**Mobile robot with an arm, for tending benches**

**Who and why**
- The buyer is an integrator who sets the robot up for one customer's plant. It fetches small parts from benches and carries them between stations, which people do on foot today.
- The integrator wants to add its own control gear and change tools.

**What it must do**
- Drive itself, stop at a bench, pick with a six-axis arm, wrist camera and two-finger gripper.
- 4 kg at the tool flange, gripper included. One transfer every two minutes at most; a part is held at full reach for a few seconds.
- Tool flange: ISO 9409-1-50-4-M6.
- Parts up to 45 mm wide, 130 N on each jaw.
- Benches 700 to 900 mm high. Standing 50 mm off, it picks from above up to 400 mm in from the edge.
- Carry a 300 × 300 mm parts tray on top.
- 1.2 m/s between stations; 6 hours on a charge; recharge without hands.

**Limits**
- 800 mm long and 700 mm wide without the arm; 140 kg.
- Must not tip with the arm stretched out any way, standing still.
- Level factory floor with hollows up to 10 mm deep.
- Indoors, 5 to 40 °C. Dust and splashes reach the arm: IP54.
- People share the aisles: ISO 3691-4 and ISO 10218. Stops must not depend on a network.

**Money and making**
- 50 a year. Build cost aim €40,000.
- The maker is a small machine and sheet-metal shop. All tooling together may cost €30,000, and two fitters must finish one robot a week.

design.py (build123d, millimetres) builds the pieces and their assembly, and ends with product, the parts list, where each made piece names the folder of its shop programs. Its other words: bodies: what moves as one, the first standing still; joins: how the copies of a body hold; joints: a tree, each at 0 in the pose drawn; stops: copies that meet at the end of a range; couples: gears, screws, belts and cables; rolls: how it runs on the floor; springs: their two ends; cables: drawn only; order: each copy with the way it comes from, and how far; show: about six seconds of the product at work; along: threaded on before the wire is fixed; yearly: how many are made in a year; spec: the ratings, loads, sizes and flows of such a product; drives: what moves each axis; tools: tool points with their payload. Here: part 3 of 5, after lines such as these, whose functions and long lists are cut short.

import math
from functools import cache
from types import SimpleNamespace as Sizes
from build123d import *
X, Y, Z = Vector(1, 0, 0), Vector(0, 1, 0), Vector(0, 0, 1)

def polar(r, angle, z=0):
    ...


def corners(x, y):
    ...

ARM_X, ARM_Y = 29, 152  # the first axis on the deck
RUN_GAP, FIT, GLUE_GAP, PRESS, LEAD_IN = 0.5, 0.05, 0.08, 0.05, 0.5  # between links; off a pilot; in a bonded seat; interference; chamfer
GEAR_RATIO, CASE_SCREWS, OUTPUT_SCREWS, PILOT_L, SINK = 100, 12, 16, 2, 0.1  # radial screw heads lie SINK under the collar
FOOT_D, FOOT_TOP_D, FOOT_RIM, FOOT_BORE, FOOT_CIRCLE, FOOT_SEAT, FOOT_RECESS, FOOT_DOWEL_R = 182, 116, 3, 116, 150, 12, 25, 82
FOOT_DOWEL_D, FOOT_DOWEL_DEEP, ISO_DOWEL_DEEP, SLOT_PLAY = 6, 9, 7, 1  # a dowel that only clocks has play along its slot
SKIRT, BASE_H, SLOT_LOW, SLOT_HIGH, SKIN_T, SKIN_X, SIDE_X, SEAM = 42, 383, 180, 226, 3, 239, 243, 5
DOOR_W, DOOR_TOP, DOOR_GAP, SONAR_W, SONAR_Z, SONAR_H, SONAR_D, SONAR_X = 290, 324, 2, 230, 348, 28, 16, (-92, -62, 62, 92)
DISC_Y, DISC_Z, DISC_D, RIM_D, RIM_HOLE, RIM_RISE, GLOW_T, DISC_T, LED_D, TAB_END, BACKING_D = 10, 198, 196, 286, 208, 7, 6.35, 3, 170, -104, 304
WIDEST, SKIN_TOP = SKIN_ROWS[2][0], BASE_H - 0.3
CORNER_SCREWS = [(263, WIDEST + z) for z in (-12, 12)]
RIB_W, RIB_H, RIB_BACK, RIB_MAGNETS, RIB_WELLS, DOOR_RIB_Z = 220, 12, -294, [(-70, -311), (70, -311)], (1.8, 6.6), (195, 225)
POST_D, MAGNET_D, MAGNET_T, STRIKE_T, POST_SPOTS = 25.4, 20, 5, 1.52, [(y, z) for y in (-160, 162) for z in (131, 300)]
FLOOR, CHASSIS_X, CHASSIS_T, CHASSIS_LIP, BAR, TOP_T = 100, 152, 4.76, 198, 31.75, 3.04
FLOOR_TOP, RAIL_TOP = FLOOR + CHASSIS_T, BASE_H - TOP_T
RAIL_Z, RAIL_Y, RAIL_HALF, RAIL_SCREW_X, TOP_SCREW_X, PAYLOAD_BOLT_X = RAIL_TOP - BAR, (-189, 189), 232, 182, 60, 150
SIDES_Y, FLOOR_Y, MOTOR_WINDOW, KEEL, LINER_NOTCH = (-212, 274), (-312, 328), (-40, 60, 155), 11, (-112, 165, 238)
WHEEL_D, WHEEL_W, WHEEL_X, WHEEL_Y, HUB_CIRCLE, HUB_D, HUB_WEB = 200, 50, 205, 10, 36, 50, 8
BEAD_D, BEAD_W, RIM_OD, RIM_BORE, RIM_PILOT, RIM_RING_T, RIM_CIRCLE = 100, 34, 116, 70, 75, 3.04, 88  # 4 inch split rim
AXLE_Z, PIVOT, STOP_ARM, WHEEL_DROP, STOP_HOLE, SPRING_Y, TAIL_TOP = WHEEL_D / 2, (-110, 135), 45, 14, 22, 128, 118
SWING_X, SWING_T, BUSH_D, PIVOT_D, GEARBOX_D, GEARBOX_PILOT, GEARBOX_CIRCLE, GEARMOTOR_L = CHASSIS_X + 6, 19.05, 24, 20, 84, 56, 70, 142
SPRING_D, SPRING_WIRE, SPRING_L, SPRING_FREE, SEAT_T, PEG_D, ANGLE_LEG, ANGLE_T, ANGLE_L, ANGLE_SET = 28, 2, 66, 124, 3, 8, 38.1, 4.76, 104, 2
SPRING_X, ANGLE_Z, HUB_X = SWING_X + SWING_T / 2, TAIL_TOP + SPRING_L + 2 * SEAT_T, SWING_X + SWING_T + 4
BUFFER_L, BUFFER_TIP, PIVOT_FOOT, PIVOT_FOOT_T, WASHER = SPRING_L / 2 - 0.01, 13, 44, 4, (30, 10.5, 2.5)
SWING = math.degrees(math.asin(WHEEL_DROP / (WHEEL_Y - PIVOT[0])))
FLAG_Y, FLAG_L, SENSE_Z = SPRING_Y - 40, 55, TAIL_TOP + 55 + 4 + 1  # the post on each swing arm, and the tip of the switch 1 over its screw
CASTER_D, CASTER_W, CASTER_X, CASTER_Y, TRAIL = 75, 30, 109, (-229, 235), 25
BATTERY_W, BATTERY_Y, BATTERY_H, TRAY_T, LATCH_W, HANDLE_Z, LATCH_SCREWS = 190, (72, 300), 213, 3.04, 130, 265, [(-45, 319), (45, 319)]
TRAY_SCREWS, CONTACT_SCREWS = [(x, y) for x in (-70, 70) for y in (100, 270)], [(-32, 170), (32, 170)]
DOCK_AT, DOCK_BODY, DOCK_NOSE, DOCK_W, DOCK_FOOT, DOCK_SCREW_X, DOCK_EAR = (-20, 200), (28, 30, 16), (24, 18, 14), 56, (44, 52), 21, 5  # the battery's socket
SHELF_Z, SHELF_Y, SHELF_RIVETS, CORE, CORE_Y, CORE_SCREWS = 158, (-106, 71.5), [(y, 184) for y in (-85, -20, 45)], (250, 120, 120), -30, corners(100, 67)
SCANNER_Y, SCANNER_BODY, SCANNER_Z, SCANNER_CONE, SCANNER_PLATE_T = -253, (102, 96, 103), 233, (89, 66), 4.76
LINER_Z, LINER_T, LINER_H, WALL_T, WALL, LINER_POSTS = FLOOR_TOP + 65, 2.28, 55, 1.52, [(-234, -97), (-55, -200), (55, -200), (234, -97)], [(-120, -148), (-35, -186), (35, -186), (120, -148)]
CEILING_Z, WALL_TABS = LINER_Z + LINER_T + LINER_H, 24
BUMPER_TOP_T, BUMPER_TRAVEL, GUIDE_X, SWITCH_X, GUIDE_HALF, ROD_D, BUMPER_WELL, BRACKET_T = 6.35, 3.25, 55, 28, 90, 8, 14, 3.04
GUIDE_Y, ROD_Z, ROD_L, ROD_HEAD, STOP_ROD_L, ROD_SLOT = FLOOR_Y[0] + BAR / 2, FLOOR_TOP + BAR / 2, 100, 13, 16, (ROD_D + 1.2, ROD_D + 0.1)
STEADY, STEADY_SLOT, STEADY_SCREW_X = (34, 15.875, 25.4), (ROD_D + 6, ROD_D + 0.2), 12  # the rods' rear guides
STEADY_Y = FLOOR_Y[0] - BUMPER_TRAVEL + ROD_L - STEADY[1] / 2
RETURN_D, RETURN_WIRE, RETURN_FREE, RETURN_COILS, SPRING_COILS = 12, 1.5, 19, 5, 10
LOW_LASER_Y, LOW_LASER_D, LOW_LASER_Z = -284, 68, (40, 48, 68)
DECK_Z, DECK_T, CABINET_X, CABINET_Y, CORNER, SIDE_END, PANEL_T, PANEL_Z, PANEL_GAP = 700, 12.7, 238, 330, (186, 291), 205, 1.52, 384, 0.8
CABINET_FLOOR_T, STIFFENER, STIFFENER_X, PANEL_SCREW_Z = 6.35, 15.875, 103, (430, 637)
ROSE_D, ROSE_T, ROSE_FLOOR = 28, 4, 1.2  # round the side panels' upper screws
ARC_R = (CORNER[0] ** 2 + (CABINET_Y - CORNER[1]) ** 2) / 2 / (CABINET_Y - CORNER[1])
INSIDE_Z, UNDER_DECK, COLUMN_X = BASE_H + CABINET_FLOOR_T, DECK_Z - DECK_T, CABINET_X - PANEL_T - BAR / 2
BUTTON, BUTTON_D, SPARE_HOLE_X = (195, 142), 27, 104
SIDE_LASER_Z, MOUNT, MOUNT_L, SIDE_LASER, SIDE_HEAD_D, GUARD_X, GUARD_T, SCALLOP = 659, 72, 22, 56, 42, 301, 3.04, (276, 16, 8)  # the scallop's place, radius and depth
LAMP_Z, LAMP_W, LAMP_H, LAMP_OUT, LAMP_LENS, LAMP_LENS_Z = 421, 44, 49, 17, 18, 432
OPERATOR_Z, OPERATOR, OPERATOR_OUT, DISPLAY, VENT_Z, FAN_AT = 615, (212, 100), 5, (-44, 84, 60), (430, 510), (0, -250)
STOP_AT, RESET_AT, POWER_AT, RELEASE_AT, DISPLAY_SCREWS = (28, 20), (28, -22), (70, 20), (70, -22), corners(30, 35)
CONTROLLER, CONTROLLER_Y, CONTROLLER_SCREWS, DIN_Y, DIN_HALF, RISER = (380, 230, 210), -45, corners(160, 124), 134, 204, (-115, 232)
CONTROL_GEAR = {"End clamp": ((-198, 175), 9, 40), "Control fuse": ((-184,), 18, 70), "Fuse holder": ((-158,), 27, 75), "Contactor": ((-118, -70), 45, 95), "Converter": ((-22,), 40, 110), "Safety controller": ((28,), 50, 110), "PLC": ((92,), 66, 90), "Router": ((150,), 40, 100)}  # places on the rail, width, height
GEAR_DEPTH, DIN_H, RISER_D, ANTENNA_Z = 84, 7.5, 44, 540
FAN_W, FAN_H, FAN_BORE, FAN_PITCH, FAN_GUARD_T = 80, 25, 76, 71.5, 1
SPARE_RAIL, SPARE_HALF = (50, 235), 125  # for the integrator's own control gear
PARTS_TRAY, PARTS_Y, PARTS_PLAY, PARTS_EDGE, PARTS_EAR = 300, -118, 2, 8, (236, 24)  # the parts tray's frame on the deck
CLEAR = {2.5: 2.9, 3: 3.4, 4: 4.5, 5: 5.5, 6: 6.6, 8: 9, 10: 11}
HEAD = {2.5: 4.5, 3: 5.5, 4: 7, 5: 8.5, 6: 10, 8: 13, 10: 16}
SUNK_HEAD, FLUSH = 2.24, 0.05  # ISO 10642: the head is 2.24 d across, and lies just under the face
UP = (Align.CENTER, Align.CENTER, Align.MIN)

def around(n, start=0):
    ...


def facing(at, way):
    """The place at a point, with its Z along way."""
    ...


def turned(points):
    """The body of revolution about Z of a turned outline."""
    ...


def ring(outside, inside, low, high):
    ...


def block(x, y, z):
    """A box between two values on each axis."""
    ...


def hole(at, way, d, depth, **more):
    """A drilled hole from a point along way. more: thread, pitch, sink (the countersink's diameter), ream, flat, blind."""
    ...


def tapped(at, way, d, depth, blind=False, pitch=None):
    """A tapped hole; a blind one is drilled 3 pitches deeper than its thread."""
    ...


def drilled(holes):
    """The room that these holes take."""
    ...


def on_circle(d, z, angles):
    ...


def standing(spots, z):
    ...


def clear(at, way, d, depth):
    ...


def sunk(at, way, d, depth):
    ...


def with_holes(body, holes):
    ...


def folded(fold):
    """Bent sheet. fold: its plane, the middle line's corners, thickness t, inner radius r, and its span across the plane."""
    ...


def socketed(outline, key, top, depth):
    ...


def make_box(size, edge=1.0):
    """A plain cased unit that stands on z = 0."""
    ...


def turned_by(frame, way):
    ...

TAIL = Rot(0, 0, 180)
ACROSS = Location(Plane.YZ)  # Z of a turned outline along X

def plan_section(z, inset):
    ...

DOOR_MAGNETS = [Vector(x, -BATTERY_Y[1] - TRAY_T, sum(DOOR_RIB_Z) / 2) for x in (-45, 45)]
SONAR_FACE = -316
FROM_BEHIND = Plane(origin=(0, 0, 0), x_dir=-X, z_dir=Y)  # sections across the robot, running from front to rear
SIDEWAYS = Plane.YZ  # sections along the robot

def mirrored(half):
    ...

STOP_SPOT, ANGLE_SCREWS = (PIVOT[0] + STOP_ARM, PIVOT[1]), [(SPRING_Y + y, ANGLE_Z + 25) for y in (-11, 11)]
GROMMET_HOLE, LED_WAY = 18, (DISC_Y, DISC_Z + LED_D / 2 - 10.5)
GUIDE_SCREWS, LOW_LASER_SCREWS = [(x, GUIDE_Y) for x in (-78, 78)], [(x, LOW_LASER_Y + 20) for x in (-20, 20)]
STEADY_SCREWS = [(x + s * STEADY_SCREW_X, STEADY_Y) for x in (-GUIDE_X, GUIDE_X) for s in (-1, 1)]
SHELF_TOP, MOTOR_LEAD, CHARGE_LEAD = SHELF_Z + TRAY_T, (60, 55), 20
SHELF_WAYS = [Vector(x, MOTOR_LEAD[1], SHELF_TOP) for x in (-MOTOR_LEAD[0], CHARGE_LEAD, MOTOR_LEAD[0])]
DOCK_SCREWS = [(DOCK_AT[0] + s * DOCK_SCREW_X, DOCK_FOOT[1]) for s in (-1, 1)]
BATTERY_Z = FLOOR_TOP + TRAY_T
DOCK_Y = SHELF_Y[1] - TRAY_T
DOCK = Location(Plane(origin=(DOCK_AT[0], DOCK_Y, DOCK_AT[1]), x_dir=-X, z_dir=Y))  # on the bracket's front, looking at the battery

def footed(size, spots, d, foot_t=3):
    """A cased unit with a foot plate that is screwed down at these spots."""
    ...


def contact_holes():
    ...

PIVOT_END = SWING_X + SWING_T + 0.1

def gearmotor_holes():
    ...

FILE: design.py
def make_gearmotor():
    """Brake and encoder, motor, gearbox; Z is the distance from the robot's middle."""
    back = SWING_X - GEARMOTOR_L
    outline = [(0, back), (66, back, 2), (66, back + 28), (GEARBOX_D - 4, back + 28, 1), (GEARBOX_D - 4, SWING_X - 55), (GEARBOX_D, SWING_X - 55, 1), (GEARBOX_D, SWING_X), (GEARBOX_PILOT - FIT, SWING_X),
               (GEARBOX_PILOT - FIT, SWING_X + 12, LEAD_IN), (HUB_D + 0.05, SWING_X + 12), (HUB_D + 0.05, SWING_X - 20.05), (HUB_D + 6, SWING_X - 20.05), (HUB_D + 6, SWING_X - 26.05), (0, SWING_X - 26.05)]
    return with_holes(turned(outline), gearmotor_holes())


def hub_holes():
    return [tapped(p, -Z, 6, 14) for p in on_circle(HUB_CIRCLE, HUB_X + PILOT_L, around(5))]


def make_gearmotor_output():
    return with_holes(turned([(0, SWING_X - 26), (HUB_D + 5.9, SWING_X - 26), (HUB_D + 5.9, SWING_X - 20.1), (HUB_D, SWING_X - 20.1), (HUB_D, HUB_X + PILOT_L, LEAD_IN), (0, HUB_X + PILOT_L)]), hub_holes())


RIM_IN, RIM_OUT = WHEEL_X - BEAD_W / 2, WHEEL_X + BEAD_W / 2


def rim_outline():
    face, tip = HUB_X + PILOT_L, RIM_OUT + RIM_RING_T - 0.5
    return [(20, face), (HUB_D + FIT, face), (HUB_D + FIT, HUB_X, LEAD_IN), (HUB_D + 7, HUB_X), (HUB_D + 7, HUB_X + 3.5), (RIM_OD, HUB_X + 3.5, LEAD_IN), (RIM_OD, RIM_IN, LEAD_IN), (BEAD_D, RIM_IN),
            (BEAD_D, RIM_OUT, 1), (RIM_PILOT, RIM_OUT), (RIM_PILOT, tip, LEAD_IN), (RIM_BORE, tip, LEAD_IN), (RIM_BORE, face + HUB_WEB), (20, face + HUB_WEB)]


def rim_holes():
    return [clear(p, -Z, 6, HUB_WEB) for p in on_circle(HUB_CIRCLE, HUB_X + PILOT_L + HUB_WEB, around(5))]


def rim_ring_holes():
    return [tapped(p, -Z, 5, 11, blind=True) for p in on_circle(RIM_CIRCLE, RIM_OUT, around(6))]


def make_rim():
    return with_holes(turned(rim_outline()), rim_holes() + rim_ring_holes())


def make_rim_ring():
    """The rim's loose flange, which squeezes the tyre's beads."""
    with BuildPart() as part:
        with BuildSketch(Plane.XY.offset(RIM_OUT)):
            Circle(RIM_OD / 2)
            Circle(RIM_PILOT / 2 + 0.15, mode=Mode.SUBTRACT)
            with PolarLocations(RIM_CIRCLE / 2, 6):
                Circle(CLEAR[5] / 2, mode=Mode.SUBTRACT)
        extrude(amount=RIM_RING_T)
    return part.part


def tread(outside, inside, width, edge):
    with BuildPart() as part:
        add(ring(outside, inside, -width / 2, width / 2))
        fillet(part.edges().filter_by(GeomType.CIRCLE).group_by(SortBy.RADIUS)[-1], edge)
    return part.part


def make_tyre():
    """Drawn at its loaded radius, 2 under the free one, and 0.3 into the rim's seat and flanges"""
    half = [(BEAD_D - 0.6, BEAD_W / 2 + 0.3), (RIM_OD + 1, BEAD_W / 2 + 0.3), (RIM_OD + 24, WHEEL_W / 2), (WHEEL_D, WHEEL_W / 2)]
    with BuildPart() as part:
        add(turned(half + [(d, -z) for d, z in half[::-1]]))
        fillet(part.edges().filter_by(GeomType.CIRCLE).group_by(SortBy.RADIUS)[-1], 10)
    return part.part


def make_caster_stem():
    return turned([(0, FLOOR - 18), (26, FLOOR - 18), (26, FLOOR - 15), (14, FLOOR - 15), (14, FLOOR - 6), (44, FLOOR - 6), (44, FLOOR), (12, FLOOR), (12, FLOOR + 22, 1), (0, FLOOR + 22)])


def make_caster_fork():
    inner = CASTER_W / 2 + 1
    with BuildPart() as part:
        with BuildSketch(SIDEWAYS.offset(inner)) as leg:
            Polygon((-20, FLOOR - 12), (20, FLOOR - 12), (TRAIL + 11, CASTER_D / 2 - 9), (TRAIL - 8, CASTER_D / 2 - 9), (-20, FLOOR - 32), align=None)
        extrude(amount=2.5, dir=X)
        mirror(about=SIDEWAYS)
        add(ring(54, 14.1, FLOOR - 14.95, FLOOR - 6.05))
        add(ring(8, 0, -inner - 7, inner + 7).moved(Pos(0, TRAIL, CASTER_D / 2) * ACROSS))
    return part.part


def make_caster_wheel():
    with BuildPart() as part:
        add(tread(CASTER_D, 8.05, CASTER_W, 5))
        add(ring(16, 8.05, -CASTER_W / 2 - 0.9, CASTER_W / 2 + 0.9))
    return part.part


# ---------------------------------------------------------------- base: scanner slot and bumper
WALL_FOLD = Sizes(plane=Plane.XY, t=WALL_T, r=3, span=(LINER_Z + 0.3, CEILING_Z + LINER_T - 0.3), points=WALL)


def wall_tabs(play):
    """Where the slot's wall stands in its floor and ceiling."""
    with BuildSketch() as tabs:
        for a, b in zip(WALL, WALL[1:]):
            run = Vector(*b) - Vector(*a)
            with Locations(Vector(*a) + run / 2):
                Rectangle(WALL_TABS + play, WALL_T + play if play else 6, rotation=math.degrees(math.atan2(run.Y, run.X)))
    return tabs.sketch


def make_slot_wall():
    """The V that leaves the scanner 240 degrees of view."""
    with BuildPart() as keep:
        add(block((-SIDE_X, SIDE_X), (-300, 0), (LINER_Z + LINER_T, CEILING_Z)))
        extrude(wall_tabs(0), amount=BASE_H)
    with BuildPart() as part:
        add(folded(WALL_FOLD))
        add(keep.part, mode=Mode.INTERSECT)
    return part.part


def liner(z, inset, front, scanner_way=0):
    with BuildPart() as part:
        with BuildSketch(Plane.XY.offset(z)):
            add(Face(plan_section(z, inset)).moved(Pos(0, 0, -z)))
            Polygon(*mirrored([(WALL[3][0] + 1, front), (WALL[3][0] + 1, WALL[3][1] + 8), (WALL[2][0] - 5, WALL[2][1] + 27)]), align=None, mode=Mode.INTERSECT)
            add(wall_tabs(0.4), mode=Mode.SUBTRACT)
            with Locations(*LINER_POSTS):
                Circle(CLEAR[4] / 2, mode=Mode.SUBTRACT)
            if scanner_way:
                with Locations((0, SCANNER_Y - scanner_way)):
                    SlotCenterToCenter(2 * scanner_way, scanner_way, rotation=90, mode=Mode.SUBTRACT)
        extrude(amount=LINER_T, dir=Z)
    return part.part


def make_slot_floor():
    return liner(LINER_Z, SKIN_T + BUMPER_TRAVEL + 3, FLOOR_Y[0] + 3)


def make_slot_ceiling():
    """Open to the front, where the scanner comes out."""
    return liner(CEILING_Z, SKIN_T + 1, -400, SCANNER_CONE[1] + 6)


SCANNER_BACK = RAIL_Y[0] - BAR / 2 - SCANNER_PLATE_T
SCANNER_SCREWS = [(x, SCANNER_Z + z) for x in (-38, 38) for z in (25, 85)]


def scanner_holes():
    return [tapped((x, SCANNER_BACK, z), -Y, 5, 9) for x, z in SCANNER_SCREWS]


def make_scanner():
    """It hangs upside down, with its window in the slot."""
    wide, narrow = SCANNER_CONE
    with BuildPart() as part:
        with Locations((0, SCANNER_BACK - SCANNER_BODY[1] / 2, SCANNER_Z)):
            add(make_box(SCANNER_BODY, 8))
        add(turned([(0, SLOT_LOW - 4), (wide, SLOT_LOW - 4), (wide, SLOT_LOW + 5), (narrow, SLOT_HIGH), (narrow, SCANNER_Z), (0, SCANNER_Z)]).moved(Pos(0, SCANNER_Y)))
        add(drilled(scanner_holes()), mode=Mode.SUBTRACT)
    return part.part


def scanner_plate_holes():
    return [sunk((x, SCANNER_BACK + SCANNER_PLATE_T, z), -Y, 5, SCANNER_PLATE_T) for x, z in SCANNER_SCREWS]


def make_scanner_plate():
    """Its upper holes are slots, by which the scan plane is levelled."""
    with BuildPart() as part:
        with BuildSketch(Plane.XZ.offset(-SCANNER_BACK - SCANNER_PLATE_T)):
            with Locations((0, SCANNER_Z + 12)):
                RectangleRounded(SCANNER_BODY[0], RAIL_TOP - SCANNER_Z - 17, 5, align=(Align.CENTER, Align.MIN))
            with Locations((-30, RAIL_Z + BAR / 2), (30, RAIL_Z + BAR / 2)):
                SlotOverall(CLEAR[6] + 2, CLEAR[6], rotation=90, mode=Mode.SUBTRACT)
            with Locations((0, SCANNER_Z + 40)):
                Circle(12, mode=Mode.SUBTRACT)
        extrude(amount=SCANNER_PLATE_T)
        add(drilled(scanner_plate_holes()), mode=Mode.SUBTRACT)
    return part.part


def low_laser_holes():
    return [tapped((x, y, FLOOR), -Z, 4, 8) for x, y in LOW_LASER_SCREWS]


def make_low_laser():
    low, window, body = LOW_LASER_Z
    with BuildPart() as part:
        add(turned([(0, low), (LOW_LASER_D, low, 2), (LOW_LASER_D, window), (LOW_LASER_D - 2, window), (LOW_LASER_D - 4, body), (0, body)]).moved(Pos(0, LOW_LASER_Y)))
        with Locations((0, LOW_LASER_Y, body)):
            add(make_box((LOW_LASER_D, LOW_LASER_D, FLOOR - body), 10))
        add(drilled(low_laser_holes()), mode=Mode.SUBTRACT)
    return part.part


BRACKET_Y, BUMPER_TOP_Z = FLOOR_Y[0] - BUMPER_TRAVEL, SLOT_LOW - BUMPER_TOP_T
BUMPER_SCREWS = [(x, BRACKET_Y - 16) for x in (-40, 40)]
BUMPER_FOLD = Sizes(plane=SIDEWAYS, t=BRACKET_T, r=3.1, span=(-GUIDE_X - 15, GUIDE_X + 15), points=[(BRACKET_Y - BRACKET_T / 2, FLOOR_TOP + 3), (BRACKET_Y - BRACKET_T / 2, BUMPER_TOP_Z - BRACKET_T / 2), (BRACKET_Y - 23, BUMPER_TOP_Z - BRACKET_T / 2)])


def bumper_bracket_holes():
    return [clear((x, BRACKET_Y, ROD_Z), -Y, 6, BRACKET_T) for x in (-GUIDE_X, GUIDE_X)] + [clear((x, y, BUMPER_TOP_Z), -Z, 4, BRACKET_T) for x, y in BUMPER_SCREWS]


def make_bumper_bracket():
    return with_holes(folded(BUMPER_FOLD), bumper_bracket_holes())


def bumper_top_holes():
    return [sunk((x, y, SLOT_LOW), -Z, 4, BUMPER_TOP_T) for x, y in BUMPER_SCREWS]


def make_bumper_top():
    """The black crescent that is the front of the slot's floor."""
    with BuildPart() as part:
        with BuildSketch(Plane.XY.offset(BUMPER_TOP_Z)):
            add(Face(plan_section(BUMPER_TOP_Z, SKIN_T + GLUE_GAP)).moved(Pos(0, 0, -BUMPER_TOP_Z)))
            Polygon(*mirrored([(SKIN_X - 5, -400), (SKIN_X - 5, -236), (50, SCANNER_Y - SCANNER_CONE[0] / 2 - BUMPER_TRAVEL - 2)]), align=None, mode=Mode.INTERSECT)
        extrude(amount=BUMPER_TOP_T, dir=Z)
        add(drilled(bumper_top_holes()), mode=Mode.SUBTRACT)
    return part.part


def bumper_guide_holes():
    front = FLOOR_Y[0]
    return ([h for x in (-GUIDE_X, GUIDE_X) for h in (hole((x, front, ROD_Z), Y, RETURN_D + 1, BUMPER_WELL, flat=True, blind=True), hole((x, front, ROD_Z), Y, ROD_D - 0.5, BAR))]
            + [tapped((x, front, ROD_Z), Y, 8, BAR, pitch=1) for x in (-SWITCH_X, SWITCH_X)] + [tapped((x, y, FLOOR_TOP), Z, 6, 14, blind=True) for x, y in GUIDE_SCREWS])


def make_bumper_guide():
    """The rods run in level slots, so that a knock on a corner swivels the bumper onto a switch and doesn't jam it."""
    with BuildPart() as part:
        add(block((-GUIDE_HALF, GUIDE_HALF), (FLOOR_Y[0], FLOOR_Y[0] + BAR), (FLOOR_TOP, FLOOR_TOP + BAR)))
        add(drilled(bumper_guide_holes()), mode=Mode.SUBTRACT)
        with BuildSketch(FROM_BEHIND.offset(FLOOR_Y[0])), Locations((-GUIDE_X, ROD_Z), (GUIDE_X, ROD_Z)):
            SlotOverall(*ROD_SLOT)
        extrude(amount=BAR, mode=Mode.SUBTRACT)
    return part.part


def steady_holes():
    return [clear((s * STEADY_SCREW_X, 0, STEADY[2]), -Z, 4, STEADY[2]) for s in (-1, 1)]


def make_rod_steady():
    """A rod's rear guide, 80 behind the front one. A knock on the bumper's top edge, 60 above the rods, would jam them only at a friction of 0.65."""
    with BuildPart() as part:
        Box(*STEADY, align=UP)
        with BuildSketch(Plane.XZ), Locations((0, ROD_Z - FLOOR_TOP)):
            SlotOverall(*STEADY_SLOT)
        extrude(amount=STEADY[1], both=True, mode=Mode.SUBTRACT)
        add(drilled(steady_holes()), mode=Mode.SUBTRACT)
    return part.part


def make_shoulder_screw(length):
    return socketed([(0, -length - 11), (6, -length - 11, LEAD_IN), (6, -length), (ROD_D - 0.05, -length), (ROD_D - 0.05, 0), (ROD_HEAD, 0), (ROD_HEAD, 5.5, LEAD_IN), (0, 5.5)], 4, 5.5, 3)


def make_bumper_spring():
    return ring(RETURN_D, RETURN_D - 2 * RETURN_WIRE, 0, BUMPER_WELL + BUMPER_TRAVEL)


def make_bumper_switch():
    return turned([(0, 0), (8, 0), (8, 36), (6, 36), (6, 42), (0, 42)])


# ---------------------------------------------------------------- cabinet
ARC_CENTRE, ARC_HALF = Vector(0, ARC_R - CABINET_Y), math.degrees(math.asin((CORNER[0] - PANEL_GAP) / ARC_R))


def on_arc(x, inset, z=0):
    """A place on the front panel's arc, inset from its outside, with Y pointing inward."""
    return Pos(ARC_CENTRE) * Rot(0, 0, math.degrees(math.asin(x / (ARC_R - inset)))) * Pos(0, inset - ARC_R, z)


STIFFENERS = [turn * on_arc(x, PANEL_T + STIFFENER / 2 + 0.1) for turn in (Pos(), TAIL) for x in (-STIFFENER_X, STIFFENER_X)]
COLUMNS = [(x, y) for x in (-COLUMN_X, COLUMN_X) for y in RAIL_Y]


def cabinet_plan(inset):
    with BuildSketch() as plan:
        with BuildLine():
            for s in 1, -1:
                ThreePointArc((-CORNER[0], s * CORNER[1]), (0, s * CABINET_Y), (CORNER[0], s * CORNER[1]))
                Polyline((s * CORNER[0], -CORNER[1]), (s * CABINET_X, -SIDE_END), (s * CABINET_X, SIDE_END), (s * CORNER[0], CORNER[1]))
        make_face()
        offset(amount=-inset, kind=Kind.INTERSECTION)
        fillet(plan.vertices(), 6)
    return plan.sketch


def cabinet_floor_holes():
    under = lambda d, spots: [sunk((x, y, BASE_H), Z, d, CABINET_FLOOR_T) for x, y in spots]
    top = lambda kind, d, spots: [kind((x, y, INSIDE_Z), -Z, d, CABINET_FLOOR_T) for x, y in spots]
    return (under(5, COLUMNS + [tuple(s.position)[:2] for s in STIFFENERS]) + top(clear, 8, [(x, y) for x in (-PAYLOAD_BOLT_X, PAYLOAD_BOLT_X) for y in RAIL_Y])
            + top(tapped, 5, [(x, CONTROLLER_Y + y) for x, y in CONTROLLER_SCREWS]) + top(tapped, 4, DIN_SCREWS + SPARE_SCREWS + FAN_SCREWS) + top(hole, RISER_D, [RISER]) + top(hole, FAN_BORE, [FAN_AT]))


DIN_SCREWS, FAN_SCREWS = [(x, DIN_Y) for x in (-140, 0, 140)], [(FAN_AT[0] + x, FAN_AT[1] + y) for x, y in corners(FAN_PITCH / 2, FAN_PITCH / 2)]
SPARE_SCREWS = [(SPARE_RAIL[0] + x, SPARE_RAIL[1]) for x in (-90, 90)]


def make_cabinet_floor():
    with BuildPart() as part:
        extrude(Plane.XY.offset(BASE_H) * cabinet_plan(PANEL_T + 0.3), amount=CABINET_FLOOR_T, dir=Z)
        add(drilled(cabinet_floor_holes()), mode=Mode.SUBTRACT)
    return part.part


def deck_holes():
    at = lambda x, y: Vector(x, y, DECK_Z)
    arm = at(ARM_X, ARM_Y)
    return ([sunk(at(x, y), -Z, 5, DECK_T) for x, y in COLUMNS + [tuple(s.position)[:2] for s in STIFFENERS]] + [tapped(arm + p, -Z, 10, DECK_T) for p in on_circle(FOOT_CIRCLE, 0, around(4, 45))]
            + [hole(arm + X * x, -Z, 6, DECK_T, ream=True) for x in (-SPARE_HOLE_X, SPARE_HOLE_X)] + [hole(arm + X * x, -Z, FOOT_DOWEL_D, 8, ream=True, blind=True) for x in (-FOOT_DOWEL_R, FOOT_DOWEL_R)]
            + [tapped(at(x, 0), -Z, 5, DECK_T) for x in (8 - CABINET_X, CABINET_X - 8)]
            + [hole(arm, -Z, RISER_D, DECK_T), hole(at(*BUTTON), -Z, 22.3, DECK_T)])


def make_deck():
    with BuildPart() as part:
        extrude(Plane.XY.offset(UNDER_DECK) * cabinet_plan(PANEL_T + 0.3), amount=DECK_T, dir=Z)
        add(drilled(deck_holes()), mode=Mode.SUBTRACT)
    return part.part


def tray_frame_holes():
    return [clear((x, 0, DECK_Z + DECK_T), -Z, 5, DECK_T) for x in (8 - CABINET_X, CABINET_X - 8)]


def make_tray_frame():
    """Cut from the deck's plate; the parts tray stands in it on the deck."""
    inside = PARTS_TRAY + PARTS_PLAY
    with BuildPart() as part:
        with BuildSketch(Plane.XY.offset(DECK_Z)):
            with Locations((0, PARTS_Y)):
                Rectangle(inside + 2 * PARTS_EDGE, inside + 2 * PARTS_EDGE)
            Rectangle(2 * PARTS_EAR[0], PARTS_EAR[1])
            with Locations((0, PARTS_Y)):
                Rectangle(inside, inside, mode=Mode.SUBTRACT)
        extrude(amount=DECK_T)
        add(drilled(tray_frame_holes()), mode=Mode.SUBTRACT)
    return part.part


def end_holes():
    return [tapped(Z * INSIDE_Z, Z, 5, 15, blind=True), tapped(Z * UNDER_DECK, -Z, 5, 15, blind=True)]


def column_holes():
    return end_holes() + [tapped((BAR / 2, 0, z), -X, 5, 12, blind=True) for z in PANEL_SCREW_Z]


def make_column():
    return with_holes(block((-BAR / 2, BAR / 2), (-BAR / 2, BAR / 2), (INSIDE_Z, UNDER_DECK)), column_holes())


def make_stiffener():
    return with_holes(block((-STIFFENER / 2, STIFFENER / 2), (-STIFFENER / 2, STIFFENER / 2), (INSIDE_Z, UNDER_DECK)), end_holes())


def curved_panel(windows):
    """A rolled panel; windows: sketches of (way along the arc, height), cut square to it."""
    with BuildPart() as part:
        with BuildSketch(Plane.XY.offset(PANEL_Z)):
            with Locations(ARC_CENTRE):
                Circle(ARC_R)
                Circle(ARC_R - PANEL_T, mode=Mode.SUBTRACT)
            Polygon(ARC_CENTRE, *(ARC_CENTRE + polar(2 * ARC_R, 270 + s * ARC_HALF) for s in (-1, 1)), align=None, mode=Mode.INTERSECT)
        extrude(amount=DECK_Z - PANEL_Z)
        add([extrude(on_arc(x, 0, z) * Location(Plane.XZ) * shape, amount=12, both=True, mode=Mode.PRIVATE) for x, z, shape in windows], mode=Mode.SUBTRACT)
    return part.part


PANEL_ROLL = Sizes(plane=Plane.XY, t=PANEL_T, span=(PANEL_Z, DECK_Z), points=[ARC_CENTRE + polar(ARC_R - PANEL_T / 2, 270 + s * ARC_HALF) for s in (-1, 1)])
LAMP_SCREWS = [(x, LAMP_Z - 8) for x in (-11, 11)]
FRONT_STOP_AT = (70, OPERATOR_Z + STOP_AT[1])  # beside the fan's way in
FRONT_STOP = on_arc(FRONT_STOP_AT[0], 0, FRONT_STOP_AT[1]) * facing((0, 0, 0), -Y)


def make_front_panel():
    return curved_panel([(0, LAMP_LENS_Z, Circle(4)), (*FRONT_STOP_AT, Circle(22.4 / 2))] + [(x, z, Circle(CLEAR[3] / 2)) for x, z in LAMP_SCREWS])


def make_rear_panel():
    vents = [(x, sum(VENT_Z) / 2, SlotOverall(VENT_Z[1] - VENT_Z[0], 5, rotation=90)) for x in range(-72, 73, 12)]
    return curved_panel([(0, OPERATOR_Z, RectangleRounded(OPERATOR[0] - 24, OPERATOR[1] - 20, 4)), (0, ANTENNA_Z, Circle(22.4 / 2))] + vents)


def side_points():
    slant = (Vector(*CORNER) - Vector(CABINET_X, SIDE_END)).normalized()
    inward = Z.cross(slant) * PANEL_T / 2
    bend = Vector(CABINET_X, SIDE_END) + inward
    half = [bend + slant * ((CABINET_X - PANEL_T / 2 - bend.X) / slant.X), Vector(*CORNER) + inward - slant * PANEL_GAP]
    return [(p.X, -p.Y) for p in half[::-1]] + [(p.X, p.Y) for p in half]


SIDE_FOLD = Sizes(plane=Plane.XY, t=PANEL_T, r=2, span=(PANEL_Z, DECK_Z), points=side_points())
MOUNT_SCREWS = [(y, SIDE_LASER_Z + z) for y in (-32, 32) for z in (-18, 18)]


def make_side_panel():
    with BuildPart() as part:
        add(folded(SIDE_FOLD))
        with BuildSketch(SIDEWAYS.offset(CABINET_X)):
            with Locations(*((y, z) for y in RAIL_Y for z in PANEL_SCREW_Z)):
                Circle(CLEAR[5] / 2)
            with Locations(*MOUNT_SCREWS):
                Circle(CLEAR[3] / 2)
            with Locations((0, SIDE_LASER_Z - 1)):
                RectangleRounded(SIDE_LASER + 1, SIDE_LASER - 3, 3)
        extrude(amount=-PANEL_T, mode=Mode.SUBTRACT)
    return part.part


def rose_outline():
    return [(6, 0), (ROSE_D, 0), (ROSE_D, ROSE_T, 1), (HEAD[5] + 2, ROSE_T), (HEAD[5] + 2, ROSE_FLOOR), (6, ROSE_FLOOR)]


def make_panel_rose():
    return turned(rose_outline())


# The side scanners, drawn from the panel's outside: Z outward, Y toward the guard's web.
LASER_SCREWS = [(x, 12) for x in (-15, 15)]

def make_laser_mount():
    with BuildPart() as part:
        with BuildSketch():
            RectangleRounded(MOUNT, MOUNT, 3)
            Rectangle(SIDE_LASER - 3.5, SIDE_LASER + 0.2, mode=Mode.SUBTRACT)
        extrude(amount=MOUNT_L)
        add(drilled([hole((z - SIDE_LASER_Z, y, 0), Z, 2.3, 9) for y, z in MOUNT_SCREWS] + [clear((x, MOUNT / 2, z), -Y, 3, 9) for x, z in LASER_SCREWS]), mode=Mode.SUBTRACT)
    return part.part


def side_laser_holes():
    return [tapped((x, SIDE_LASER / 2, z), -Y, 3, 7) for x, z in LASER_SCREWS]


def make_side_laser():
    end = GUARD_X - CABINET_X - GUARD_T - 0.5
    with BuildPart() as part:
        with Locations((0, 0, -20)):
            add(make_box((SIDE_LASER - 6, SIDE_LASER, MOUNT_L + 20), 4))
        add(turned([(0, MOUNT_L), (SIDE_HEAD_D + 3, MOUNT_L), (SIDE_HEAD_D - 3, end, 2), (0, end)]))
        add(drilled(side_laser_holes()), mode=Mode.SUBTRACT)
    return part.part


GUARD_FOLD = Sizes(plane=SIDEWAYS, t=GUARD_T, r=4, span=(-MOUNT / 2, MOUNT / 2), points=[((MOUNT + GUARD_T) / 2, 3), ((MOUNT + GUARD_T) / 2, GUARD_X - CABINET_X - GUARD_T / 2), (-MOUNT / 2, GUARD_X - CABINET_X - GUARD_T / 2)])


def make_laser_guard():
    at, radius, deep = SCALLOP
    with BuildPart() as part:
        add(folded(GUARD_FOLD))
        with BuildSketch(Plane.XZ.offset(-MOUNT / 2)):
            with Locations(*((s * (MOUNT / 2 + radius - deep), at - CABINET_X) for s in (-1, 1))):
                Circle(radius)
            with Locations(*LASER_SCREWS):
                Circle(CLEAR[3] / 2)
        extrude(amount=-GUARD_T, mode=Mode.SUBTRACT)
        with BuildSketch(), Locations((0, MOUNT / 2)):
            RectangleRounded(MOUNT, 2 * MOUNT, 4)
        extrude(amount=MOUNT, mode=Mode.INTERSECT)
    return part.part


def panel_room(radius):
    return ring(2 * radius, 0, BASE_H - 50, DECK_Z).moved(Pos(ARC_CENTRE))


def make_lamp_hood():
    with BuildPart() as part:
        with BuildSketch(Plane.XZ.offset(CABINET_Y - 2)):
            with Locations((0, LAMP_Z)):
                RectangleRounded(LAMP_W, LAMP_H, 17)
        extrude(amount=LAMP_OUT + 2)
        fillet(part.faces().sort_by(Axis.Y)[0].edges(), 3)
        add(panel_room(ARC_R), mode=Mode.SUBTRACT)
        add(drilled([hole((0, -CABINET_Y - LAMP_OUT, LAMP_LENS_Z), Y, LAMP_LENS + 0.3, LAMP_OUT + 1)] + [hole((x, 1 - CABINET_Y, z), -Y, 2.3, 10) for x, z in LAMP_SCREWS]), mode=Mode.SUBTRACT)
    return part.part


def make_lamp():
    return turned([(0, 0), (LAMP_LENS, 0), (LAMP_LENS, LAMP_OUT - 4), (LAMP_LENS - 5, LAMP_OUT - 1.5), (0, LAMP_OUT - 0.5)])


OPERATOR_FACE, OPERATOR_T = -CABINET_Y - OPERATOR_OUT, 4


def make_operator_panel():
    with BuildPart() as part:
        with BuildSketch(Plane.XZ.offset(-OPERATOR_FACE)):
            with Locations((0, OPERATOR_Z)):
                RectangleRounded(*OPERATOR, 10)
            with Locations((DISPLAY[0], OPERATOR_Z)):
                Rectangle(DISPLAY[1] + 0.4, DISPLAY[2] + 0.4, mode=Mode.SUBTRACT)
            with Locations(*((x, OPERATOR_Z + z) for x, z in (STOP_AT, RESET_AT, POWER_AT, RELEASE_AT))):
                Circle(22.4 / 2, mode=Mode.SUBTRACT)
            with Locations(*((DISPLAY[0] + x, OPERATOR_Z + z) for x, z in DISPLAY_SCREWS)):
                Circle(CLEAR[3] / 2, mode=Mode.SUBTRACT)
        extrude(amount=-20)
        add(panel_room(ARC_R + GLUE_GAP), mode=Mode.SUBTRACT)
        add(block((12 - OPERATOR[0] / 2, OPERATOR[0] / 2 - 12), (OPERATOR_FACE + OPERATOR_T, 0), (OPERATOR_Z + 8 - OPERATOR[1] / 2, OPERATOR_Z + OPERATOR[1] / 2 - 8)), mode=Mode.SUBTRACT)
    return part.part


def make_display():
    with BuildPart() as part:
        Box(DISPLAY[1], DISPLAY[2], 28, align=(Align.CENTER, Align.CENTER, Align.MAX))
        add(make_box((DISPLAY[1] + 10, DISPLAY[2] + 20, 3), 3))
        add(drilled([clear(p, Z, 3, 3) for p in standing(DISPLAY_SCREWS, 0)]), mode=Mode.SUBTRACT)
    return part.part


def make_button():
    return turned([(0, -40), (19, -40), (19, -22), (22, -22), (22, 0), (BUTTON_D, 0), (BUTTON_D - 2, 1.5), (19, 1.5), (19, 1), (0, 1)])


def make_stop_button():
    return turned([(0, -45), (19, -45), (19, -22), (22, -22), (22, 0), (30, 0), (30, 6), (20, 6), (20, 14), (38, 14), (38, 23, 4), (0, 23)])


def make_antenna():
    return turned([(0, -14), (22, -14), (22, 0), (46, 0), (44, 10, 3), (0, 10)])


def make_controller():
    return footed(CONTROLLER, CONTROLLER_SCREWS, 5)


def make_din_rail(half=DIN_HALF, spots=DIN_SCREWS):
    """EN 60715 TH 35-7.5."""
    with BuildPart() as part:
        with BuildSketch(SIDEWAYS):
            Polygon(*mirrored([(13.5, 0), (13.5, DIN_H - 1), (17.5, DIN_H - 1), (17.5, DIN_H), (12.5, DIN_H), (12.5, 1)]), align=None)
        extrude(amount=half, both=True)
        add(drilled([clear((x, 0, 1), -Z, 4, 1) for x, _ in spots]), mode=Mode.SUBTRACT)
    return part.part


def make_rail_unit(name):
    """Control gear, with the clip that grips the rail's lips."""
    _, wide, high = CONTROL_GEAR[name]
    with BuildPart() as part:
        with Locations((0, 0, 4)):
            add(make_box((wide, min(GEAR_DEPTH, 5 * wide), high), 2))
        add([block((-wide, wide), (-17.5, 17.5), (DIN_H - 1, DIN_H)), block((-wide, wide), (-16.8, 16.8), (0, DIN_H))], mode=Mode.SUBTRACT)
    return part.part


def fan_frame():
    with BuildSketch() as frame:
        RectangleRounded(FAN_W, FAN_W, 4)
        Circle(FAN_BORE / 2, mode=Mode.SUBTRACT)
        with Locations(*corners(FAN_PITCH / 2, FAN_PITCH / 2)):
            Circle(CLEAR[4] / 2, mode=Mode.SUBTRACT)
    return frame.sketch


def make_fan():
    """It blows in ahead of the arm controller; the air passes that and the control gear, and leaves by the rear panel: 150 W warm it by 11 K."""
    with BuildPart() as part:
        with BuildSketch():
            add(fan_frame())
            Circle(16)
            with PolarLocations(0, 2, 20, 180):
                Rectangle(FAN_BORE + 2, 3)
        extrude(amount=FAN_H)
    return part.part


def make_fan_guard():
    with BuildPart() as part:
        with BuildSketch():
            for r in range(32, 13, -6):
                Circle(r + 1)
                Circle(r, mode=Mode.SUBTRACT)
            add(fan_frame())
            Rectangle(FAN_BORE + 2, 2)
            Rectangle(2, FAN_BORE + 2)
        extrude(amount=FAN_GUARD_T)
    return part.part


# ---------------------------------------------------------------- where each copy stands, in the order of assembly
PLACES, BODIES, JOINS, ORDER = {}, {"frame": []}, [], []


def put(steps, piece, places, body="frame", way=None, travel=40, join=None, **how):
    """Adds copies of a piece as one step. join: (copy, kind), or one such pair for each copy."""
    places = places if isinstance(places, list) else [places]
    had = PLACES.setdefault(piece, [])
    names = [f"{piece}-{len(had) + k + 1}" for k in range(len(places))]
    had += places
    BODIES.setdefault(body, []).extend(names)
    JOINS.extend([name, *pair] for name, pair in zip(names, join if isinstance(join, list) else [join] * len(names)) if pair)
    steps.append({"put": list(names), **({"from": list(way), "travel": travel} if way is not None else {}), **how})
    return names[0] if len(names) == 1 else names


def put_unit(steps, parts, way=None, travel=40):
    """The parts (piece, place, body) of one bought unit, in one step."""
    names = [put([], *part) for part in parts]
    steps.append({"put": names, **({"from": list(way), "travel": travel} if way is not None else {})})
    return names


def put_group(steps, name, inner, way, travel, **how):
    steps += [{"group": name, "steps": inner}, {"put": ["@" + name], **({"from": list(way), "travel": travel} if way is not None else {}), **how}]


def screws(steps, piece, spots, way, body="frame", frame=Pos(), join=None, lift=2):
    """Screws whose heads bear at these spots of a frame and look along way."""
    # Machine screws that have no lock nut go in with medium thread locker, which isn't listed as a join
    length = float(piece.rpartition("x")[2])
    return put(steps, piece, [frame * facing(p, way) for p in spots], body, turned_by(frame, way), length + lift, join)


JOINTS, COUPLES, DRIVES, STOPS, SPRINGS = [], [], [], [], []


def hinge(name, on, moves, at, axis, **more):
    JOINTS.append({"name": name, "type": "hinge", "on": on, "moves": moves, "at": list(at), "axis": list(axis), **more})


# Chassis
chassis = put(ORDER, "Chassis", Pos())
shelf = put(ORDER, "Shelf", Pos(), way=Z, travel=200)
put(ORDER, "Shelf grommet", [facing(p, -Z) for p in SHELF_WAYS], way=Z, travel=10, join=(shelf, "press"))
for s in -1, 1:
    put(ORDER, "Side grommet", facing((s * CHASSIS_X, *LED_WAY), -X * s), way=X * s, travel=10, join=(chassis, "press"))
    put(ORDER, "Rivet", [facing((s * CHASSIS_X, y, z), X * s) for y, z in SHELF_RIVETS], way=X * s, travel=15, join=(chassis, "stake"))
    for y, z in POST_SPOTS:
        post_steps, place = [], facing((0, y, z), X * s)
        post = put(post_steps, "Cover post", place)
        put(post_steps, "Magnet", place * Pos(0, 0, SIDE_X - SKIN_T - STRIKE_T - MAGNET_T), way=X * s, travel=10, join=(post, "glue"))
        put_group(ORDER, post, post_steps, X * s, 20)
    screws(ORDER, "Cap screw M6x16", [(s * (CHASSIS_X - CHASSIS_T), y, z) for y, z in POST_SPOTS], -X * s)
for s, name in (-1, "Left corner"), (1, "Right corner"):
    steps = []
    corner = put(steps, name, TAIL)
    rib_copy = put(steps, "Corner rib", TAIL * Pos(0, 0, WIDEST) * Rot(0, 90 + 90 * s, 0) * Pos(0, 0, -WIDEST), way=-Y, travel=110, join=(corner, "glue"))
    put(steps, "Insert M4", [facing((s * CHASSIS_X, y, z), -X * s) for y, z in CORNER_SCREWS], way=-X * s, travel=12, join=(rib_copy, "press"))
    put_group(ORDER, name, steps, Y, 130)
    screws(ORDER, "Cap screw M4x12", [(s * (CHASSIS_X - CHASSIS_T), y, z) for y, z in CORNER_SCREWS], -X * s)

# Casters
for k, (x, y) in enumerate((x, y) for y in CASTER_Y for x in (-CASTER_X, CASTER_X)):
    name, axle = f"caster {k + 1}", Vector(x, y + TRAIL, CASTER_D / 2)
    put_unit(ORDER, [("Caster stem", Pos(x, y)), ("Caster fork", Pos(x, y), name + " fork"), ("Caster wheel", Pos(axle) * ACROSS, name + " wheel")], -Z, 30)
    put(ORDER, "Lock nut M12", Pos(x, y, FLOOR_TOP), way=Z, travel=25)
    hinge(name + " swivel", "frame", name + " fork", (x, y, FLOOR), Z)
    hinge(name + " wheel", name + " fork", name + " wheel", axle, X)

# Drive units. On a level floor each swing arm lies on its upper stop, which is set so that the tyre bears 350 N: the robot stands on its full track.
# The soft spring (0.93 N/mm, 54 N) only follows hollows, with 165 N on the wheel at first and 115 N at its full drop; the foot of a 1:12 ramp takes 10.
for s, side in (-1, "left"), (1, "right"):
    out, arm_body, wheel_body, steps = X * s, side + " swing arm", side + " wheel", []
    axle, pivot = (Pos(0, *spot) * Rot(0, 90 * s, 0) for spot in ((WHEEL_Y, AXLE_Z), PIVOT))
    behind = lambda spot: facing((s * (CHASSIS_X - CHASSIS_T), *spot), -out)
    stop = put(ORDER, "Stop screw", facing((s * (CHASSIS_X + STOP_ROD_L), *STOP_SPOT), out), way=out, travel=15)
    put(ORDER, "Thin nut M6", behind(STOP_SPOT), way=-out, travel=10)  # jams the screw in the chassis' thread
    arm = put(steps, "Swing arm", Pos(s * SPRING_X, 0, 0) * ACROSS, arm_body)
    put(steps, "Pivot bush", pivot, arm_body, -out, 25, (arm, "press"))
    put(steps, "Pivot", pivot, way=-out, travel=30)
    lower = put(steps, "Spring seat", Pos(s * SPRING_X, SPRING_Y, TAIL_TOP), arm_body, Z, 10, (arm, "press"))
    put(steps, "Spacer M4x55", Pos(s * SPRING_X, FLAG_Y, TAIL_TOP), arm_body, Z, 10)
    screws(steps, "Cap screw M4x8", [(s * SPRING_X, FLAG_Y, TAIL_TOP + FLAG_L)], Z, arm_body)  # the switch's steel target
    motor = put_unit(steps, [("Gearmotor", axle, arm_body), ("Gearmotor output", axle, wheel_body)], -out, 35)
    screws(steps, "Cap screw M6x30", on_circle(GEARBOX_CIRCLE, SWING_X + SWING_T, around(4, 45)), Z, arm_body, axle)
    put_group(ORDER, side + " drive", steps, out, GEARMOTOR_L + 10)
    put(ORDER, "Wide washer", pivot * Pos(0, 0, PIVOT_END), way=out, travel=10)
    screws(ORDER, "Cap screw M10x50", [Z * (PIVOT_END + WASHER[2])], Z, frame=pivot)
    put(ORDER, "Wide washer", behind(PIVOT), way=-out, travel=20)
    put(ORDER, "Lock nut M10", behind(PIVOT) * Pos(0, 0, WASHER[2]), way=-out, travel=20)
    spring = put(ORDER, "Drive spring", Pos(s * SPRING_X, SPRING_Y, TAIL_TOP + SEAT_T), arm_body, Z, 30)
    steps = []
    bracket = put(steps, "Spring bracket", Pos(s * CHASSIS_X, SPRING_Y, ANGLE_Z) * Rot(0, 0, 90 - 90 * s))
    upper = put(steps, "Spring seat", Pos(s * SPRING_X, SPRING_Y, ANGLE_Z) * Rot(180, 0, 0), way=-Z, travel=10, join=(bracket, "press"))
    put(steps, "Proximity switch", Pos(s * SPRING_X, FLAG_Y, SENSE_Z), way=Z, travel=20)
    put(steps, "Thin nut M8", facing((s * SPRING_X, FLAG_Y, ANGLE_Z), -Z), way=-Z, travel=15)
    put(steps, "Thin nut M8", Pos(s * SPRING_X, FLAG_Y, ANGLE_Z + ANGLE_T), way=Z, travel=30)
    put_group(ORDER, side + " spring bracket", steps, Z, 30)
    screws(ORDER, "Cap screw M6x20", [(s * (CHASSIS_X + ANGLE_T), y, z) for y, z in ANGLE_SCREWS], out)
    put(ORDER, "Lock nut M6", [behind(spot) for spot in ANGLE_SCREWS], way=-out, travel=15)
    steps = []
    rim = put(steps, "Rim", axle, wheel_body)
    put(steps, "Tyre", axle * Pos(0, 0, WHEEL_X), wheel_body, out, 55, (rim, "press"))
    put(steps, "Rim ring", axle, wheel_body, out, 15)
    screws(steps, "Button screw M5x12", [h.at + Z * RIM_RING_T for h in rim_ring_holes()], Z, wheel_body, axle)
    put_group(ORDER, wheel_body, steps, out, 20)
    screws(ORDER, "Cap screw M6x20", [h.at for h in rim_holes()], Z, wheel_body, axle)
    hinge(side + " suspension", "frame", arm_body, pivot.position, X, range=[-SWING, 0], holds_by="load")
    hinge(wheel_body, arm_body, wheel_body, axle.position, X)
    STOPS += [{"joint": side + " suspension", "at": 0, "between": [lower, upper]}, {"joint": side + " suspension", "at": -SWING, "between": [arm, stop]}]
    SPRINGS.append({"copy": spring, "from": [arm_body, [s * SPRING_X, SPRING_Y, TAIL_TOP + SEAT_T]], "to": ["frame", [s * SPRING_X, SPRING_Y, ANGLE_Z - SEAT_T]]})
    DRIVES.append({"joint": wheel_body, "by": motor, "rated": 15, "peak": 40, "speed": 774, "brake": True})  # 200 W, 30:1; 1.35 m/s

# What the chassis carries
put(ORDER, "Core unit", Pos(0, CORE_Y, SHELF_TOP), way=Z, travel=200)
screws(ORDER, "Cap screw M3x8", standing([(x, CORE_Y + y) for x, y in CORE_SCREWS], SHELF_TOP + 3), Z)
steps = []
put(steps, "Socket bracket", Pos())
put(steps, "Battery socket", DOCK, way=-Y, travel=25)
screws(steps, "Cap screw M4x8", [(x, DOCK_Y - DOCK_EAR, DOCK_AT[1]) for x, _ in DOCK_SCREWS], -Y)
put_group(ORDER, "battery socket", steps, Z, 200)
screws(ORDER, "Cap screw M4x8", standing(DOCK_SCREWS, SHELF_TOP + TRAY_T), Z)
put(ORDER, "Charge contacts", Pos(), way=-Z, travel=20)
screws(ORDER, "Cap screw M4x12", [h.at for h in contact_holes()], -Z)
put(ORDER, "Battery tray", Pos(), way=Y, travel=260)
screws(ORDER, "Sunk screw M3x8", standing(TRAY_SCREWS, BATTERY_Z - FLUSH), Z)
put(ORDER, "Low laser", Pos(), way=-Z, travel=20)
screws(ORDER, "Cap screw M4x12", standing(LOW_LASER_SCREWS, FLOOR_TOP), Z)
put(ORDER, "Bumper guide", Pos(), way=Z, travel=20)
screws(ORDER, "Cap screw M6x16", standing(GUIDE_SCREWS, FLOOR), -Z)
put(ORDER, "Proximity switch", [facing((x, FLOOR_Y[0] + 0.3, ROD_Z), Y) for x in (-SWITCH_X, SWITCH_X)], way=Y, travel=35)
put(ORDER, "Thin nut M8", [facing((x, FLOOR_Y[0] + BAR, ROD_Z), Y) for x in (-SWITCH_X, SWITCH_X)], way=Y, travel=15)
steadies = put(ORDER, "Rod steady", [Pos(x, STEADY_Y, FLOOR_TOP) for x in (-GUIDE_X, GUIDE_X)], way=Z, travel=20)
screws(ORDER, "Cap screw M4x30", standing(STEADY_SCREWS, FLOOR_TOP + STEADY[2]), Z)
rods = put(ORDER, "Guide screw", [facing((x, BRACKET_Y + ROD_L, ROD_Z), Y) for x in (-GUIDE_X, GUIDE_X)], "bumper", path=[[0, ROD_L + 13, 0], [0, 0, 22], [0, -30, 0], [0, 0, 280]])

# Scanner slot
put(ORDER, "Spacer M4x65", [Pos(p) for p in standing(LINER_POSTS, FLOOR_TOP)], way=Z, travel=10)
put(ORDER, "Slot floor", Pos(), path=[[0, 0, 0.5], [0, -250, 0]])
put(ORDER, "Spacer M4x55", [Pos(p) for p in standing(LINER_POSTS, LINER_Z + LINER_T)], way=Z, travel=10)
put(ORDER, "Slot wall", Pos(), path=[[0, 0, 3], [0, -220, 0]])
put(ORDER, "Slot ceiling", Pos(), path=[[0, 0, 3], [0, -250, 0]])
screws(ORDER, "Cap screw M4x8", standing(LINER_POSTS, CEILING_Z + LINER_T), Z)

# Bumper
bumper_springs = put(ORDER, "Bumper spring", [facing((x, BRACKET_Y, ROD_Z), Y) for x in (-GUIDE_X, GUIDE_X)], way=-Y, travel=20)
steps = []
bumper = put(steps, "Bumper", Pos(), "bumper")
put(steps, "Bumper top", Pos(), "bumper", Y, 40, (bumper, "glue"))
put(steps, "Bumper bracket", Pos(), "bumper", Y, 40)
screws(steps, "Sunk screw M4x16", standing(BUMPER_SCREWS, SLOT_LOW - FLUSH), Z, "bumper")
put(steps, "Lock nut M4", [facing(p, -Z) for p in standing(BUMPER_SCREWS, BUMPER_TOP_Z - BRACKET_T)], "bumper", -Z, 10)
put_group(ORDER, "bumper", steps, -Y, 130)
put(ORDER, "Lock nut M6", [facing((x, BRACKET_Y - BRACKET_T, ROD_Z), -Y) for x in (-GUIDE_X, GUIDE_X)], "bumper", -Y, 9)
JOINTS.append({"name": "bumper", "type": "slide", "on": "frame", "moves": "bumper", "at": [0, GUIDE_Y, ROD_Z], "axis": list(Y), "range": [0, BUMPER_TRAVEL]})  # it also swivels 1.7 degrees each way
STOPS += [{"joint": "bumper", "at": 0, "between": [rods[0], steadies[0]]}, {"joint": "bumper", "at": BUMPER_TRAVEL, "between": ["Bumper bracket-1", "Bumper guide-1"]}]
SPRINGS += [{"copy": name, "from": ["frame", [x, FLOOR_Y[0] + BUMPER_WELL, ROD_Z]], "to": ["bumper", [x, BRACKET_Y, ROD_Z]]} for name, x in zip(bumper_springs, (-GUIDE_X, GUIDE_X))]

# Rails, top plate and scanner
put(ORDER, "Rail", [Pos(0, y, RAIL_Z) for y in RAIL_Y], way=Z, travel=20)
screws(ORDER, "Cap screw M6x16", [(x, y, RAIL_Z - CHASSIS_T) for x in (-RAIL_SCREW_X, RAIL_SCREW_X) for y in RAIL_Y], -Z)
steps = []
top_plate = put(steps, "Top plate", Pos())
hangers = put(steps, "Strike", [turn * facing(p, -Z) for turn in (Pos(), TAIL) for p in standing(RIB_MAGNETS, RAIL_TOP)], way=-Z, travel=10, join=(top_plate, "glue"))
put_group(ORDER, "top plate", steps, Z, 20)
screws(ORDER, "Sunk screw M3x10", [(x, y, BASE_H - FLUSH) for x in (-TOP_SCREW_X, TOP_SCREW_X) for y in RAIL_Y], Z)
steps = []
put(steps, "Safety scanner", Pos())
put(steps, "Scanner plate", Pos(), way=Y, travel=10)
screws(steps, "Sunk screw M5x12", [(x, SCANNER_BACK + SCANNER_PLATE_T - FLUSH, z) for x, z in SCANNER_SCREWS], Y)
put_group(ORDER, "scanner", steps, None, 0, path=[[0, -1, 0], [0, 0, 4.5], [0, -160, 0]])
screws(ORDER, "Cap screw M6x16", [(x, SCANNER_BACK, RAIL_Z + BAR / 2) for x in (-30, 30)], -Y)

# Cabinet
cabinet = []
cabinet_floor = put(cabinet, "Cabinet floor", Pos())
put(cabinet, "Column", [Pos(x, y) * Rot(0, 0, 180 * (x < 0)) for x, y in COLUMNS], way=Z, travel=20)
for name, turn, places in ("Front panel", Pos(), STIFFENERS[:2]), ("Rear panel", TAIL, STIFFENERS[2:]):
    steps, out = [], turned_by(turn, -Y)
    panel = put(steps, name, turn)
    put(steps, "Stiffener", places, way=-out, travel=30, join=(panel, "glue"))
    if turn is TAIL:
        put(steps, "Operator panel", turn, way=out, travel=20, join=(panel, "glue"))
        display = turn * Pos(DISPLAY[0], OPERATOR_FACE, OPERATOR_Z) * Location(Plane.XZ)
        put(steps, "Display", display, way=out, travel=35)
        screws(steps, "Button screw M3x12", standing(DISPLAY_SCREWS, 3), Z, frame=display)
        put(steps, "Lock nut M3", [display * facing(p, -Z) for p in standing(DISPLAY_SCREWS, -OPERATOR_T)], way=-out, travel=30)
        put(steps, "Antenna", facing((0, CABINET_Y, ANTENNA_Z), out), way=out, travel=20)
        put(steps, "Panel nut", facing((0, CABINET_Y - PANEL_T - 0.25, ANTENNA_Z), -out), way=-out, travel=20)
        for piece, (x, z) in ("Stop button", STOP_AT), ("Push button", RESET_AT), ("Push button", POWER_AT), ("Push button", RELEASE_AT):
            put(steps, piece, turn * facing((x, OPERATOR_FACE, OPERATOR_Z + z), -Y), way=out, travel=50)
            put(steps, "Panel nut", turn * facing((x, OPERATOR_FACE + OPERATOR_T, OPERATOR_Z + z), Y), way=-out, travel=50)
    else:
        hood = put(steps, "Lamp hood", turn, way=out, travel=10)
        put(steps, "Lamp", facing((0, -CABINET_Y, LAMP_LENS_Z), -Y), way=out, travel=20, join=(hood, "glue"))
        screws(steps, "Tapping screw 2.9x9.5", [(x, PANEL_T + 0.25 - CABINET_Y, z) for x, z in LAMP_SCREWS], Y)
        put(steps, "Stop button", FRONT_STOP, way=turned_by(FRONT_STOP, Z), travel=50)
        put(steps, "Panel nut", FRONT_STOP * facing((0, 0, -PANEL_T - 0.25), -Z), way=turned_by(FRONT_STOP, -Z), travel=50)
    put_group(cabinet, name, steps, out, 60)
FRAME_SCREWS = COLUMNS + [tuple(s.position)[:2] for s in STIFFENERS]
screws(cabinet, "Sunk screw M5x16", standing(FRAME_SCREWS, BASE_H + FLUSH), -Z)
put_group(ORDER, "cabinet frame", cabinet, Z, 30)
screws(ORDER, "Cap screw M8x20", [(x, y, INSIDE_Z) for x in (-PAYLOAD_BOLT_X, PAYLOAD_BOLT_X) for y in RAIL_Y], Z)
put(ORDER, "Arm controller", Pos(0, CONTROLLER_Y, INSIDE_Z), way=Z, travel=320)
screws(ORDER, "Cap screw M5x8", standing([(x, CONTROLLER_Y + y) for x, y in CONTROLLER_SCREWS], INSIDE_Z + 3), Z)
put(ORDER, "Riser grommet", facing((*RISER, INSIDE_Z), -Z), way=Z, travel=15, join=(cabinet_floor, "press"))
put(ORDER, "Fan", Pos(*FAN_AT, INSIDE_Z), way=Z, travel=320)
put(ORDER, "Fan guard", Pos(*FAN_AT, INSIDE_Z + FAN_H), way=Z, travel=300)
screws(ORDER, "Cap screw M4x30", standing(FAN_SCREWS, INSIDE_Z + FAN_H + FAN_GUARD_T), Z)
din_rail = put(ORDER, "DIN rail", Pos(0, DIN_Y, INSIDE_Z), way=Z, travel=30)
screws(ORDER, "Button screw M4x6", standing(DIN_SCREWS, INSIDE_Z + 1), Z)
put(ORDER, "Spare DIN rail", Pos(*SPARE_RAIL, INSIDE_Z), way=Z, travel=30)
screws(ORDER, "Button screw M4x6", standing(SPARE_SCREWS, INSIDE_Z + 1), Z)
for name, (spots, _, _) in CONTROL_GEAR.items():
    for x in spots:
        put(ORDER, name, Pos(x, DIN_Y, INSIDE_Z), way=Z, travel=30, join=(din_rail, "snap"))  # the end clamps are also screwed tight
steps = []
deck = put(steps, "Deck", Pos())
put(steps, "Push button", Pos(*BUTTON, DECK_Z), way=Z, travel=45)
put(steps, "Panel nut", facing((*BUTTON, UNDER_DECK), -Z), way=-Z, travel=35)
put(steps, "Deck grommet", facing((ARM_X, ARM_Y, DECK_Z), -Z), way=Z, travel=15, join=(deck, "press"))
put(steps, "Dowel 6x16", [Pos(ARM_X + x, ARM_Y, DECK_Z - 8) for x in (-FOOT_DOWEL_R, FOOT_DOWEL_R)], way=Z, travel=15, join=(deck, "press"))
put_group(ORDER, "deck", steps, Z, 60)
screws(ORDER, "Sunk screw M5x25", standing(FRAME_SCREWS, DECK_Z - FLUSH), Z)

# Covers and battery: all go on, and come off, with the cabinet in place
for name, turn, strikes in ("Front cover", Pos(), hangers[:2]), ("Rear cover", TAIL, hangers[2:]):
    steps, out = [], turned_by(turn, -Y)
    cover = put(steps, name, turn)
    rib_copy = put(steps, "Cover rib", turn, way=-out, travel=40, join=(cover, "glue"))
    magnets = put(steps, "Magnet", [turn * facing(p, -Z) for p in standing(RIB_MAGNETS, RAIL_TOP - STRIKE_T)], way=Z, travel=12, join=(rib_copy, "glue"))
    JOINS += [[magnet, strike, "magnet"] for magnet, strike in zip(magnets, strikes)]
    if turn is TAIL:
        bezel = put(steps, "Sonar bezel", turn, way=-out, travel=40, join=(cover, "glue"))
        put(steps, "Sonar", [turn * facing((x, SONAR_FACE, SONAR_Z), Y) for x in SONAR_X], way=-out, travel=15, join=(bezel, "glue"))
    put_group(ORDER, name, steps, None, 0, path=[[0, 0, -STRIKE_T - 0.2], list(out * 150)])
put(ORDER, "Battery", Pos(), way=Y, travel=290, join=("Battery tray-1", "rests"))  # it slides onto the socket, as far as the shelf
latch = put(ORDER, "Battery latch", Pos(), way=Y, travel=80)
screws(ORDER, "Cap screw M4x8", standing(LATCH_SCREWS, BATTERY_Z), Z)
steps = []
door = put(steps, "Battery door", TAIL)
rib_copy = put(steps, "Door rib", TAIL, way=-Y, travel=40, join=(door, "glue"))
JOINS += [[magnet, latch, "magnet"] for magnet in put(steps, "Magnet", [TAIL * facing(p, -Y) for p in DOOR_MAGNETS], way=-Y, travel=10, join=(rib_copy, "glue"))]
put_group(ORDER, "door", steps, Y, 50)
for k, (s, name) in enumerate(((-1, "Left cover"), (1, "Right cover"))):
    steps, out = [], X * s
    layer = lambda inner, t: Pos(s * (inner + t / 2) - t / 2, DISC_Y, DISC_Z) * ACROSS
    cover, inside = put(steps, name, Pos()), SIDE_X - SKIN_T
    backing = put(steps, "Disc backing", layer(inside - DISC_T, DISC_T), way=-out, travel=10, join=(cover, "glue"))
    diffuser = put(steps, "Diffuser", layer(inside, GLOW_T), way=out, travel=15, join=(backing, "glue"))
    put(steps, "LED ring", layer(inside, 4), way=out, travel=15, join=(backing, "glue"))
    put(steps, "Light disc", layer(inside + GLOW_T, DISC_T), way=out, travel=10, join=(diffuser, "glue"))
    strikes = put(steps, "Strike", [facing((s * inside, y, z), -out) for y, z in POST_SPOTS], way=-out, travel=10, join=(cover, "glue"))
    JOINS += [[strike, f"Magnet-{len(POST_SPOTS) * k + n + 1}", "magnet"] for n, strike in enumerate(strikes)]
    put_group(ORDER, name, steps, out, 30)
